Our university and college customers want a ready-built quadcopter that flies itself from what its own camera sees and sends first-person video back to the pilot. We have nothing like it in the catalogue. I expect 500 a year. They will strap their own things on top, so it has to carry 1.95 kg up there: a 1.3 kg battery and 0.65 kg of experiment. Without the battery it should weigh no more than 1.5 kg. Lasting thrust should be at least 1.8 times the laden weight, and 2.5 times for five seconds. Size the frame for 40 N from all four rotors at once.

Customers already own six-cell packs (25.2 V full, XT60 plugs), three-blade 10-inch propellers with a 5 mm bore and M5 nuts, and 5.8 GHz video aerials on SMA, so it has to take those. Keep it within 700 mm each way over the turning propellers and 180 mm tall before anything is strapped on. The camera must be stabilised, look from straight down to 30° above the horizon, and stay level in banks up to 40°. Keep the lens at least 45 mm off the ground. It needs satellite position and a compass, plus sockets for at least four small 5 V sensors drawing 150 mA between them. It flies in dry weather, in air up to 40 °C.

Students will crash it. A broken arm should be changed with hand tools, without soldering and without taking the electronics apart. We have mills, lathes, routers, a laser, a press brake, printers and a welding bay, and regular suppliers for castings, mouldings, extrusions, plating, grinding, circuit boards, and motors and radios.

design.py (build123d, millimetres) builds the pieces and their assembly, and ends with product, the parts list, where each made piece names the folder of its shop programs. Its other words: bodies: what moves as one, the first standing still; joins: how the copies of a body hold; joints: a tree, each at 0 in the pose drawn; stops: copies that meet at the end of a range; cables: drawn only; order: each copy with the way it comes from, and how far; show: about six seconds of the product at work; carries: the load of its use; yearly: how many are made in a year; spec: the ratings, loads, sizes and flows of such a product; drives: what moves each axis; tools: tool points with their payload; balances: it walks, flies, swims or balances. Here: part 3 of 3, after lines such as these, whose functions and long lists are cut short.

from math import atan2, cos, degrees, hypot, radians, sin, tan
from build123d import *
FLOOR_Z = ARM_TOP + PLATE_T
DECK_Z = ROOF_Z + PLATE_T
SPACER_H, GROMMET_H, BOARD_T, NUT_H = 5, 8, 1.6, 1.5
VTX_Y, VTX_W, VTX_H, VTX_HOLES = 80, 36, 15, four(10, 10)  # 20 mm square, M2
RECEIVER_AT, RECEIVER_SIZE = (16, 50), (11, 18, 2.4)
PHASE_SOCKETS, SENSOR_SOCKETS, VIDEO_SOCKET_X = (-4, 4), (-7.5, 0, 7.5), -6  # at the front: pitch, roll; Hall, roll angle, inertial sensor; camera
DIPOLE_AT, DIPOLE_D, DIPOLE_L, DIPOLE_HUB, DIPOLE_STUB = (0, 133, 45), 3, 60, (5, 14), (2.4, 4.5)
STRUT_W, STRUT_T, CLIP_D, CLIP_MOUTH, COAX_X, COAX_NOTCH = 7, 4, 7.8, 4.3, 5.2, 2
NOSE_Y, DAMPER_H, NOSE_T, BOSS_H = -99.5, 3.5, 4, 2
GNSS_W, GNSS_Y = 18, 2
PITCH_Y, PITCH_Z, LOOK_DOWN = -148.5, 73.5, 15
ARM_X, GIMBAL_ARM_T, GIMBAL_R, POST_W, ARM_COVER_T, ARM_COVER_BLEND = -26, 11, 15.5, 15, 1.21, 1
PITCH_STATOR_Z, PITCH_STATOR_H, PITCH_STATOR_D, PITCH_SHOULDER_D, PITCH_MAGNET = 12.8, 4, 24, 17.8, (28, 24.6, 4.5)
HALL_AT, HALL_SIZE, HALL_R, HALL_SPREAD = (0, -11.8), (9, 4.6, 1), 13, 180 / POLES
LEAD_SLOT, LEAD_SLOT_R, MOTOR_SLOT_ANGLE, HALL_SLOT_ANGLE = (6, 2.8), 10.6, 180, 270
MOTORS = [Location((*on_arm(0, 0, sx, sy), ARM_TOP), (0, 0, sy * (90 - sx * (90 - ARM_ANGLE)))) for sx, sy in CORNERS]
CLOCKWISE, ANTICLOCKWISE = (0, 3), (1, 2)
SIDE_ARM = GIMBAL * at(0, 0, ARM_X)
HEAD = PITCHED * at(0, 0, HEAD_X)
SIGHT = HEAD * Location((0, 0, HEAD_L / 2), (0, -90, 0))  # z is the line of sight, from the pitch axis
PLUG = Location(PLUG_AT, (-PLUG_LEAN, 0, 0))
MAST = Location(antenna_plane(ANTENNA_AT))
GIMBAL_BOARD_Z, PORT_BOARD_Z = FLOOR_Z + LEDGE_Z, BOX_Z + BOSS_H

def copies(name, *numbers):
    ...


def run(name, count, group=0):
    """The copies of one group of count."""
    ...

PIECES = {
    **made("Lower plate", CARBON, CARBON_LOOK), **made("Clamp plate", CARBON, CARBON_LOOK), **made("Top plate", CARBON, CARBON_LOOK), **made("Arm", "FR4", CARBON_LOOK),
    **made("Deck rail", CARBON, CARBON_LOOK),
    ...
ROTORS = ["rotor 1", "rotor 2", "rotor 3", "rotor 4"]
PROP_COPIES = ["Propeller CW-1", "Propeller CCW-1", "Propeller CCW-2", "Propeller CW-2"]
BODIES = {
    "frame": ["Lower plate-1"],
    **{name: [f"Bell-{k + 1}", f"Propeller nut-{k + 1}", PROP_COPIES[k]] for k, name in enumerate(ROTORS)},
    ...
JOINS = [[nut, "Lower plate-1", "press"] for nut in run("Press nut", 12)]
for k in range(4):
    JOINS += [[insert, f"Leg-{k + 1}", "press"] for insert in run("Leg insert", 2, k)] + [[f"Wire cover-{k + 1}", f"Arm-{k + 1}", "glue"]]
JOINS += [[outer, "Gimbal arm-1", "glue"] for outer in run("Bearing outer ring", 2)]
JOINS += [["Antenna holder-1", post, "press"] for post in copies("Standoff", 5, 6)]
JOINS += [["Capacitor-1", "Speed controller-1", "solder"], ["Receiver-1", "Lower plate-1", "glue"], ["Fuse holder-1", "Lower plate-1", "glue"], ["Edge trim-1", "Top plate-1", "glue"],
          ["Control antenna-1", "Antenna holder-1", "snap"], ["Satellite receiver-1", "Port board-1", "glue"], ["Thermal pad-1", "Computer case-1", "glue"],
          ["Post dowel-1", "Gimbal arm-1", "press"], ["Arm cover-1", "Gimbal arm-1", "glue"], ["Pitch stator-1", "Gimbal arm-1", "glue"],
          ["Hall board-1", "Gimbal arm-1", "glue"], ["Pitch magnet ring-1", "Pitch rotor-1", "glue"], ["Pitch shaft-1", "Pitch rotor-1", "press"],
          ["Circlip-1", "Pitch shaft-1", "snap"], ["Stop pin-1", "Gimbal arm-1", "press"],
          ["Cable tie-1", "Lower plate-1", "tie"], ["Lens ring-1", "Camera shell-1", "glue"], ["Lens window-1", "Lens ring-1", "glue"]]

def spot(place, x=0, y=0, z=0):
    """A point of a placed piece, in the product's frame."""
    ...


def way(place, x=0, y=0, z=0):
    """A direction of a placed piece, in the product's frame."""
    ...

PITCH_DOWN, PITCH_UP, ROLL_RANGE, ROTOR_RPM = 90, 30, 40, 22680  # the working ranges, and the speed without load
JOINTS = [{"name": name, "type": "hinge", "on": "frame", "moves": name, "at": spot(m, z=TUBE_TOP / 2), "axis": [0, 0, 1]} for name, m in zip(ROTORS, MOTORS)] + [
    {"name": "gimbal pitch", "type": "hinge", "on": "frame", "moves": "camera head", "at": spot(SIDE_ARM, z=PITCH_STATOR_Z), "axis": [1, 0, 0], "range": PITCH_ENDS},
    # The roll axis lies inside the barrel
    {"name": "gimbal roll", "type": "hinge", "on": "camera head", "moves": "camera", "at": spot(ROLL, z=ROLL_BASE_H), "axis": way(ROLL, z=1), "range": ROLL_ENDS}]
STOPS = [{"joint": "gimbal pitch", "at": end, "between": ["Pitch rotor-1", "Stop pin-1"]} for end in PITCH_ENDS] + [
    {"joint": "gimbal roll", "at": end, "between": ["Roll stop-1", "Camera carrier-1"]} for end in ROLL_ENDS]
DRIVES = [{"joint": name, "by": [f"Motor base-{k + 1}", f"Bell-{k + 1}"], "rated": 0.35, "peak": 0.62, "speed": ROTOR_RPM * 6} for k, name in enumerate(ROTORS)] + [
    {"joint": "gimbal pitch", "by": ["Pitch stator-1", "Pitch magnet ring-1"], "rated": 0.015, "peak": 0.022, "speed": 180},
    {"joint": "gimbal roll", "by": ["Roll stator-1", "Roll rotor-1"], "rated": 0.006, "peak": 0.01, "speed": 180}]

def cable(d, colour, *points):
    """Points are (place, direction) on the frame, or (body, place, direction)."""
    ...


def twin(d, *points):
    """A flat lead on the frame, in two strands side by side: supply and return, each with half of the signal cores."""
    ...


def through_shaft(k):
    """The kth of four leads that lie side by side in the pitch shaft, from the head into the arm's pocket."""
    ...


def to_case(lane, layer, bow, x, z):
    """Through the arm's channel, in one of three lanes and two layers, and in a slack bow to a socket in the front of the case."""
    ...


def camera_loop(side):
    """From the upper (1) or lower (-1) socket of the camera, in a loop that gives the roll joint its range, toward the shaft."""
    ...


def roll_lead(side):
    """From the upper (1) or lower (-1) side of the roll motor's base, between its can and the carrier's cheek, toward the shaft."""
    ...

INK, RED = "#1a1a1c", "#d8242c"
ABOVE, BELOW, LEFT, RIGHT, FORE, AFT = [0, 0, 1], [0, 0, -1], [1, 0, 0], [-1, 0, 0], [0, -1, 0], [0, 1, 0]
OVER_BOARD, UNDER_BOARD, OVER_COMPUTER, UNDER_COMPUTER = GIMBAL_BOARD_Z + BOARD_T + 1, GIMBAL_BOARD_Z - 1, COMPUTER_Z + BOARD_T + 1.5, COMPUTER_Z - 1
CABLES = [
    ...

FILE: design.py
    cable(1.1, INK, ((RECEIVER_AT[0] + 1.3, RECEIVER_AT[1] + RECEIVER_SIZE[1] / 2 - 2, FLOOR_Z + RECEIVER_SIZE[2] + 1.3), (1, 0.3, 0)), ((VTX_W / 2 + 4, 64, FLOOR_Z + 3), AFT),
          ((VTX_W / 2 + 2.5, 94, FLOOR_Z + 1), AFT), ((VTX_W / 2 - 3.5, 99.3, FLOOR_Z + 1), RIGHT), ((10, 99.5, FLOOR_Z + 1), RIGHT), ((COAX_X, 104.5, FLOOR_Z + 1), AFT),
          ((COAX_X, 118.3, FLOOR_Z + 0.7), AFT), ((COAX_X, 123, FLOOR_Z - 4.5), BELOW), ((0, DIPOLE_AT[1] - DIPOLE_STUB[1], DIPOLE_AT[2]), AFT)),
    *twin(1, ((0, NOSE_Y - 14, PORT_BOARD_Z + BOARD_T + 1.4), AFT), ((0, NOSE_Y + GNSS_Y - GNSS_W / 2, PORT_BOARD_Z + BOARD_T + 1.4), AFT)),
    # The gimbal's six leads, of three or four 32 AWG cores in PTFE. Pitch motor and Hall sensors pass the arm's slots
    cable(0.9, INK, (spot(SIDE_ARM, -LEAD_SLOT_R, 0, PITCH_STATOR_Z - 1.1), way(SIDE_ARM, z=-1)), (spot(SIDE_ARM, -LEAD_SLOT_R, 0, 5.7), way(SIDE_ARM, z=-1)),
          (spot(SIDE_ARM, -7.8, 2.8, 1.7), way(SIDE_ARM, 1, 1, 0)), (spot(SIDE_ARM, -2, 8, 1.7), way(SIDE_ARM, 1, 1, 0)), *to_case(2, 1, (-10, -126, 74), PHASE_SOCKETS[0], UNDER_BOARD)),
    cable(1, INK, (spot(SIDE_ARM, 0, -LEAD_SLOT_R, GIMBAL_ARM_T - HALL_SIZE[2]), way(SIDE_ARM, z=-1)), (spot(SIDE_ARM, 0, -LEAD_SLOT_R, 5.2), way(SIDE_ARM, z=-1)),
          (spot(SIDE_ARM, 3.8, -8.4, 0.8), way(SIDE_ARM, 1, 0.6, 0)), (spot(SIDE_ARM, 8, 0, 0.6), way(SIDE_ARM, y=1)), *to_case(0, 0, (-14, -127, 77), SENSOR_SOCKETS[0], OVER_BOARD)),
    # Through the hollow shaft: video to the computer; the camera's inertial sensor, the roll motor and its angle sensor to the gimbal board
    cable(1, INK, *camera_loop(-1), *through_shaft(0), *to_case(2, 0, (-13, -125, 80), VIDEO_SOCKET_X, UNDER_COMPUTER)),
    cable(1, INK, *camera_loop(1), *through_shaft(1), *to_case(1, 0, (-10, -128, 76), SENSOR_SOCKETS[2], OVER_BOARD)),
    cable(0.9, INK, *roll_lead(-1), *through_shaft(2), *to_case(1, 1, (-12, -131.5, 84), PHASE_SOCKETS[1], UNDER_BOARD)),
    cable(1, INK, *roll_lead(1), *through_shaft(3), *to_case(0, 1, (-10, -129, 79), SENSOR_SOCKETS[1], OVER_BOARD)),
]


def put(names, source=None, travel=30):
    return {"put": [names] if isinstance(names, str) else list(names), **({"from": source, "travel": travel} if source else {})}


def group(name, *steps):
    return {"group": name, "steps": list(steps)}


def bearing(n):
    return [f"Bearing outer ring-{n}", f"Bearing inner ring-{n}"]


def rotor_steps(k):
    n = k + 1
    return [
        group(f"leg {n}", put(f"Leg-{n}"), put(run("Leg insert", 2, k), ABOVE, 10)), put(f"@leg {n}", BELOW), put(run("Leg screw", 2, k), ABOVE, 20),
        put([f"{piece}-{n}" for piece in ("Motor base", "Stator winding", "Bell")], ABOVE), put(run("Motor screw", 4, k), BELOW, 20)]


AHEAD, BEHIND, HEAD_UP = way(SIGHT, z=1), way(SIGHT, z=-1), way(HEAD, y=1)
ORDER = [
    put("Lower plate-1"), put(run("Press nut", 12), ABOVE, 10), *[put(arm, BELOW) for arm in run("Arm", 4)], put("Clamp plate-1", BELOW),
    put(run("Arm bolt", 8), BELOW, 20), put(run("Stack screw", 4), BELOW, 50),
    *[step for k in range(4) for step in rotor_steps(k)],
    put(run("Stack spacer", 4), ABOVE),
    group("power stage", put("Speed controller-1"), put(run("Stack grommet", 4), ABOVE, 12), put("Capacitor-1", BELOW, 20)), put("@power stage", ABOVE),
    {"put": ["Cable tie-1"], "in_place": "tied"}, put(run("Wire cover", 4), ABOVE, 10),
    group("autopilot", put("Flight board-1"), put(run("Stack grommet", 4, 1), ABOVE, 12)), put("@autopilot", ABOVE), put(run("Stack nut", 4), ABOVE, 15),
    put(["Video transmitter-1", "Receiver-1", "Fuse holder-1"], ABOVE), put(run("Transmitter screw", 4), BELOW, 15),
    group("computer", put("Computer case-1"), put("Thermal pad-1", ABOVE), put("Gimbal board-1", ABOVE), put(run("Board screw", 4), ABOVE),
          group("heat sink", put("Computer lid-1"), put("Image computer-1", BELOW, 15), put(run("Computer screw", 4), BELOW, 15)),
          put("@heat sink", ABOVE, 20), put(run("Case screw", 4, 1), ABOVE, 15)),
    # The closed case is screwed down, and the four leads at its rear are plugged in
    put("@computer", ABOVE), put(run("Case screw", 4), BELOW, 15),
    put(run("Standoff", 6), ABOVE, 20), put(run("Plate screw", 6), BELOW, 15),
    group("tail", put("Antenna holder-1"), put("Antenna jack-1", way(MAST, z=-1), 20), put("Bulkhead nut-1", way(MAST, z=1), 25), put("Control antenna-1", AFT, 15)),
    put("@tail", ABOVE, 40),
    group("deck", put("Top plate-1"), put("Edge trim-1", FORE, 6), put(copies("Standoff", 7, 8), BELOW, 15), put(copies("Plate screw", 11, 12), ABOVE, 15), put(run("Damper", 4), ABOVE, 12),
          put(run("Damper sleeve", 4), ABOVE, 12),
          group("nose", put("Nose base-1"), put("Port board-1", ABOVE, 15), put("Satellite receiver-1", ABOVE, 15), put("Nose box-1", ABOVE, 15), put(run("Box screw", 4), BELOW, 20)),
          put("@nose", ABOVE, 15), put(run("Damper washer", 4), BELOW, 10), put(run("Damper screw", 4), BELOW, 20)),
    # The nose lead is plugged into the upturned deck, and later, from the side, into the flight board
    # The battery plug is soldered to its leads with the power stage, and is led up through the window as the deck goes on
    put("@deck", ABOVE, 60), put(run("Deck rail", 2), ABOVE, 20), put(run("Rail screw", 4), ABOVE, 25), put(copies("Plate screw", 9, 10), ABOVE, 15), put(copies("Plate screw", 7, 8), BELOW, 15), put("Battery plug-1", way(PLUG, z=1), 20),
    group("gimbal", put("Gimbal arm-1"), put(bearing(2), RIGHT, 25), put("Bearing sleeve-1", RIGHT, 20), put(bearing(1), RIGHT, 15),
          put("Stop pin-1", LEFT, 15), put("Hall board-1", LEFT, 15), put(["Pitch stator-1", "Pitch winding-1"], LEFT, 15),
          group("head", put("Pitch rotor-1"), put("Pitch shaft-1", RIGHT, 20), put("Pitch magnet ring-1", RIGHT, 15),
                group("roll unit", put("Camera carrier-1"), put(["Roll stator-1", "Roll rotor-1"], AHEAD), put(run("Roll motor screw", 2), BEHIND, 10),
                      put("Roll stop-1", AHEAD), put("Camera module-1", AHEAD), put(run("Camera screw", 2), AHEAD)),
                # The head's four leads are passed through the shaft, one plug at a time, before the shell goes on
                put("@roll unit", LEFT, 15), put(run("Carrier screw", 2), RIGHT, 20), put("Camera shell-1", LEFT, 40), put(run("Shell screw", 2), HEAD_UP, 10),
                put("Lens ring-1", AHEAD, 10), put("Lens window-1", AHEAD, 10)),
          put("@head", LEFT), put("Wave washer-1", RIGHT, 10), put("Pitch shim-1", RIGHT, 10), put("Circlip-1", RIGHT, 10), put("Arm cover-1", RIGHT, 10),
          put("Post dowel-1", ABOVE, 10), put("Gimbal strap-1", ABOVE, 10), put("Post screw-1", ABOVE, 15)),
    # The gimbal's six plugs go into the front of the case from the open nose; then it is screwed up under the tongue
    put("@gimbal", BELOW, 50), put(run("Strap screw", 2), ABOVE, 10), put("Antenna-1", way(MAST, z=1), 25),
    put(PROP_COPIES, ABOVE, 40), put(run("Propeller nut", 4), ABOVE, 15),
]


def flight(turns, pitch, roll, seconds):
    """The rotors run on, each its own way, while the gimbal aims the camera."""
    spin = {name: (-360 if k in CLOCKWISE else 360) * turns for k, name in enumerate(ROTORS)}
    return {"move": {**spin, "gimbal pitch": pitch, "gimbal roll": roll}, "seconds": seconds, "steady": True}


THRUST = 40
GRAMS, PAYLOAD_KG = 1380, 1.95
PULL_UP = round(4 * THRUST * PAYLOAD_KG / (PAYLOAD_KG + GRAMS / 1000))  # newtons on the deck under full thrust
product = {
    "name": "Autonomous FPV quadcopter",
    "yearly": 500,
    "pieces": PIECES,
    "bodies": BODIES,
    "joins": JOINS,
    "joints": JOINTS,
    "stops": STOPS,
    "drives": DRIVES,
    "balances": True,
    "tools": [{"on": "Top plate-1", "at": [0, 0, DECK_Z], "payload_kg": PAYLOAD_KG}],
    "carries": [{"on": ["Top plate-1"], "newtons": round(9.81 * PAYLOAD_KG)}],
    "cables": CABLES,
    "order": ORDER,
    "show": [flight(1, 0, 0, 1), flight(4, PITCH_DOWN - LOOK_DOWN, ROLL_RANGE, 1.8), flight(8, -PITCH_UP - LOOK_DOWN, -ROLL_RANGE, 2.2), flight(10, 0, 0, 1.2)],
    "spec": {
        "grams": GRAMS,
        "volts": 25.2,
        "mates": [["Bell-1", "M5"]],
        "loads": [{"on": f"Motor base-{k + 1}", "newtons": THRUST, "way": ABOVE, "at": spot(m)} for k, m in enumerate(MOTORS)]
        + [{"on": "Top plate-1", "newtons": PULL_UP, "way": BELOW, "at": [0, 0, DECK_Z]}],
    },
}
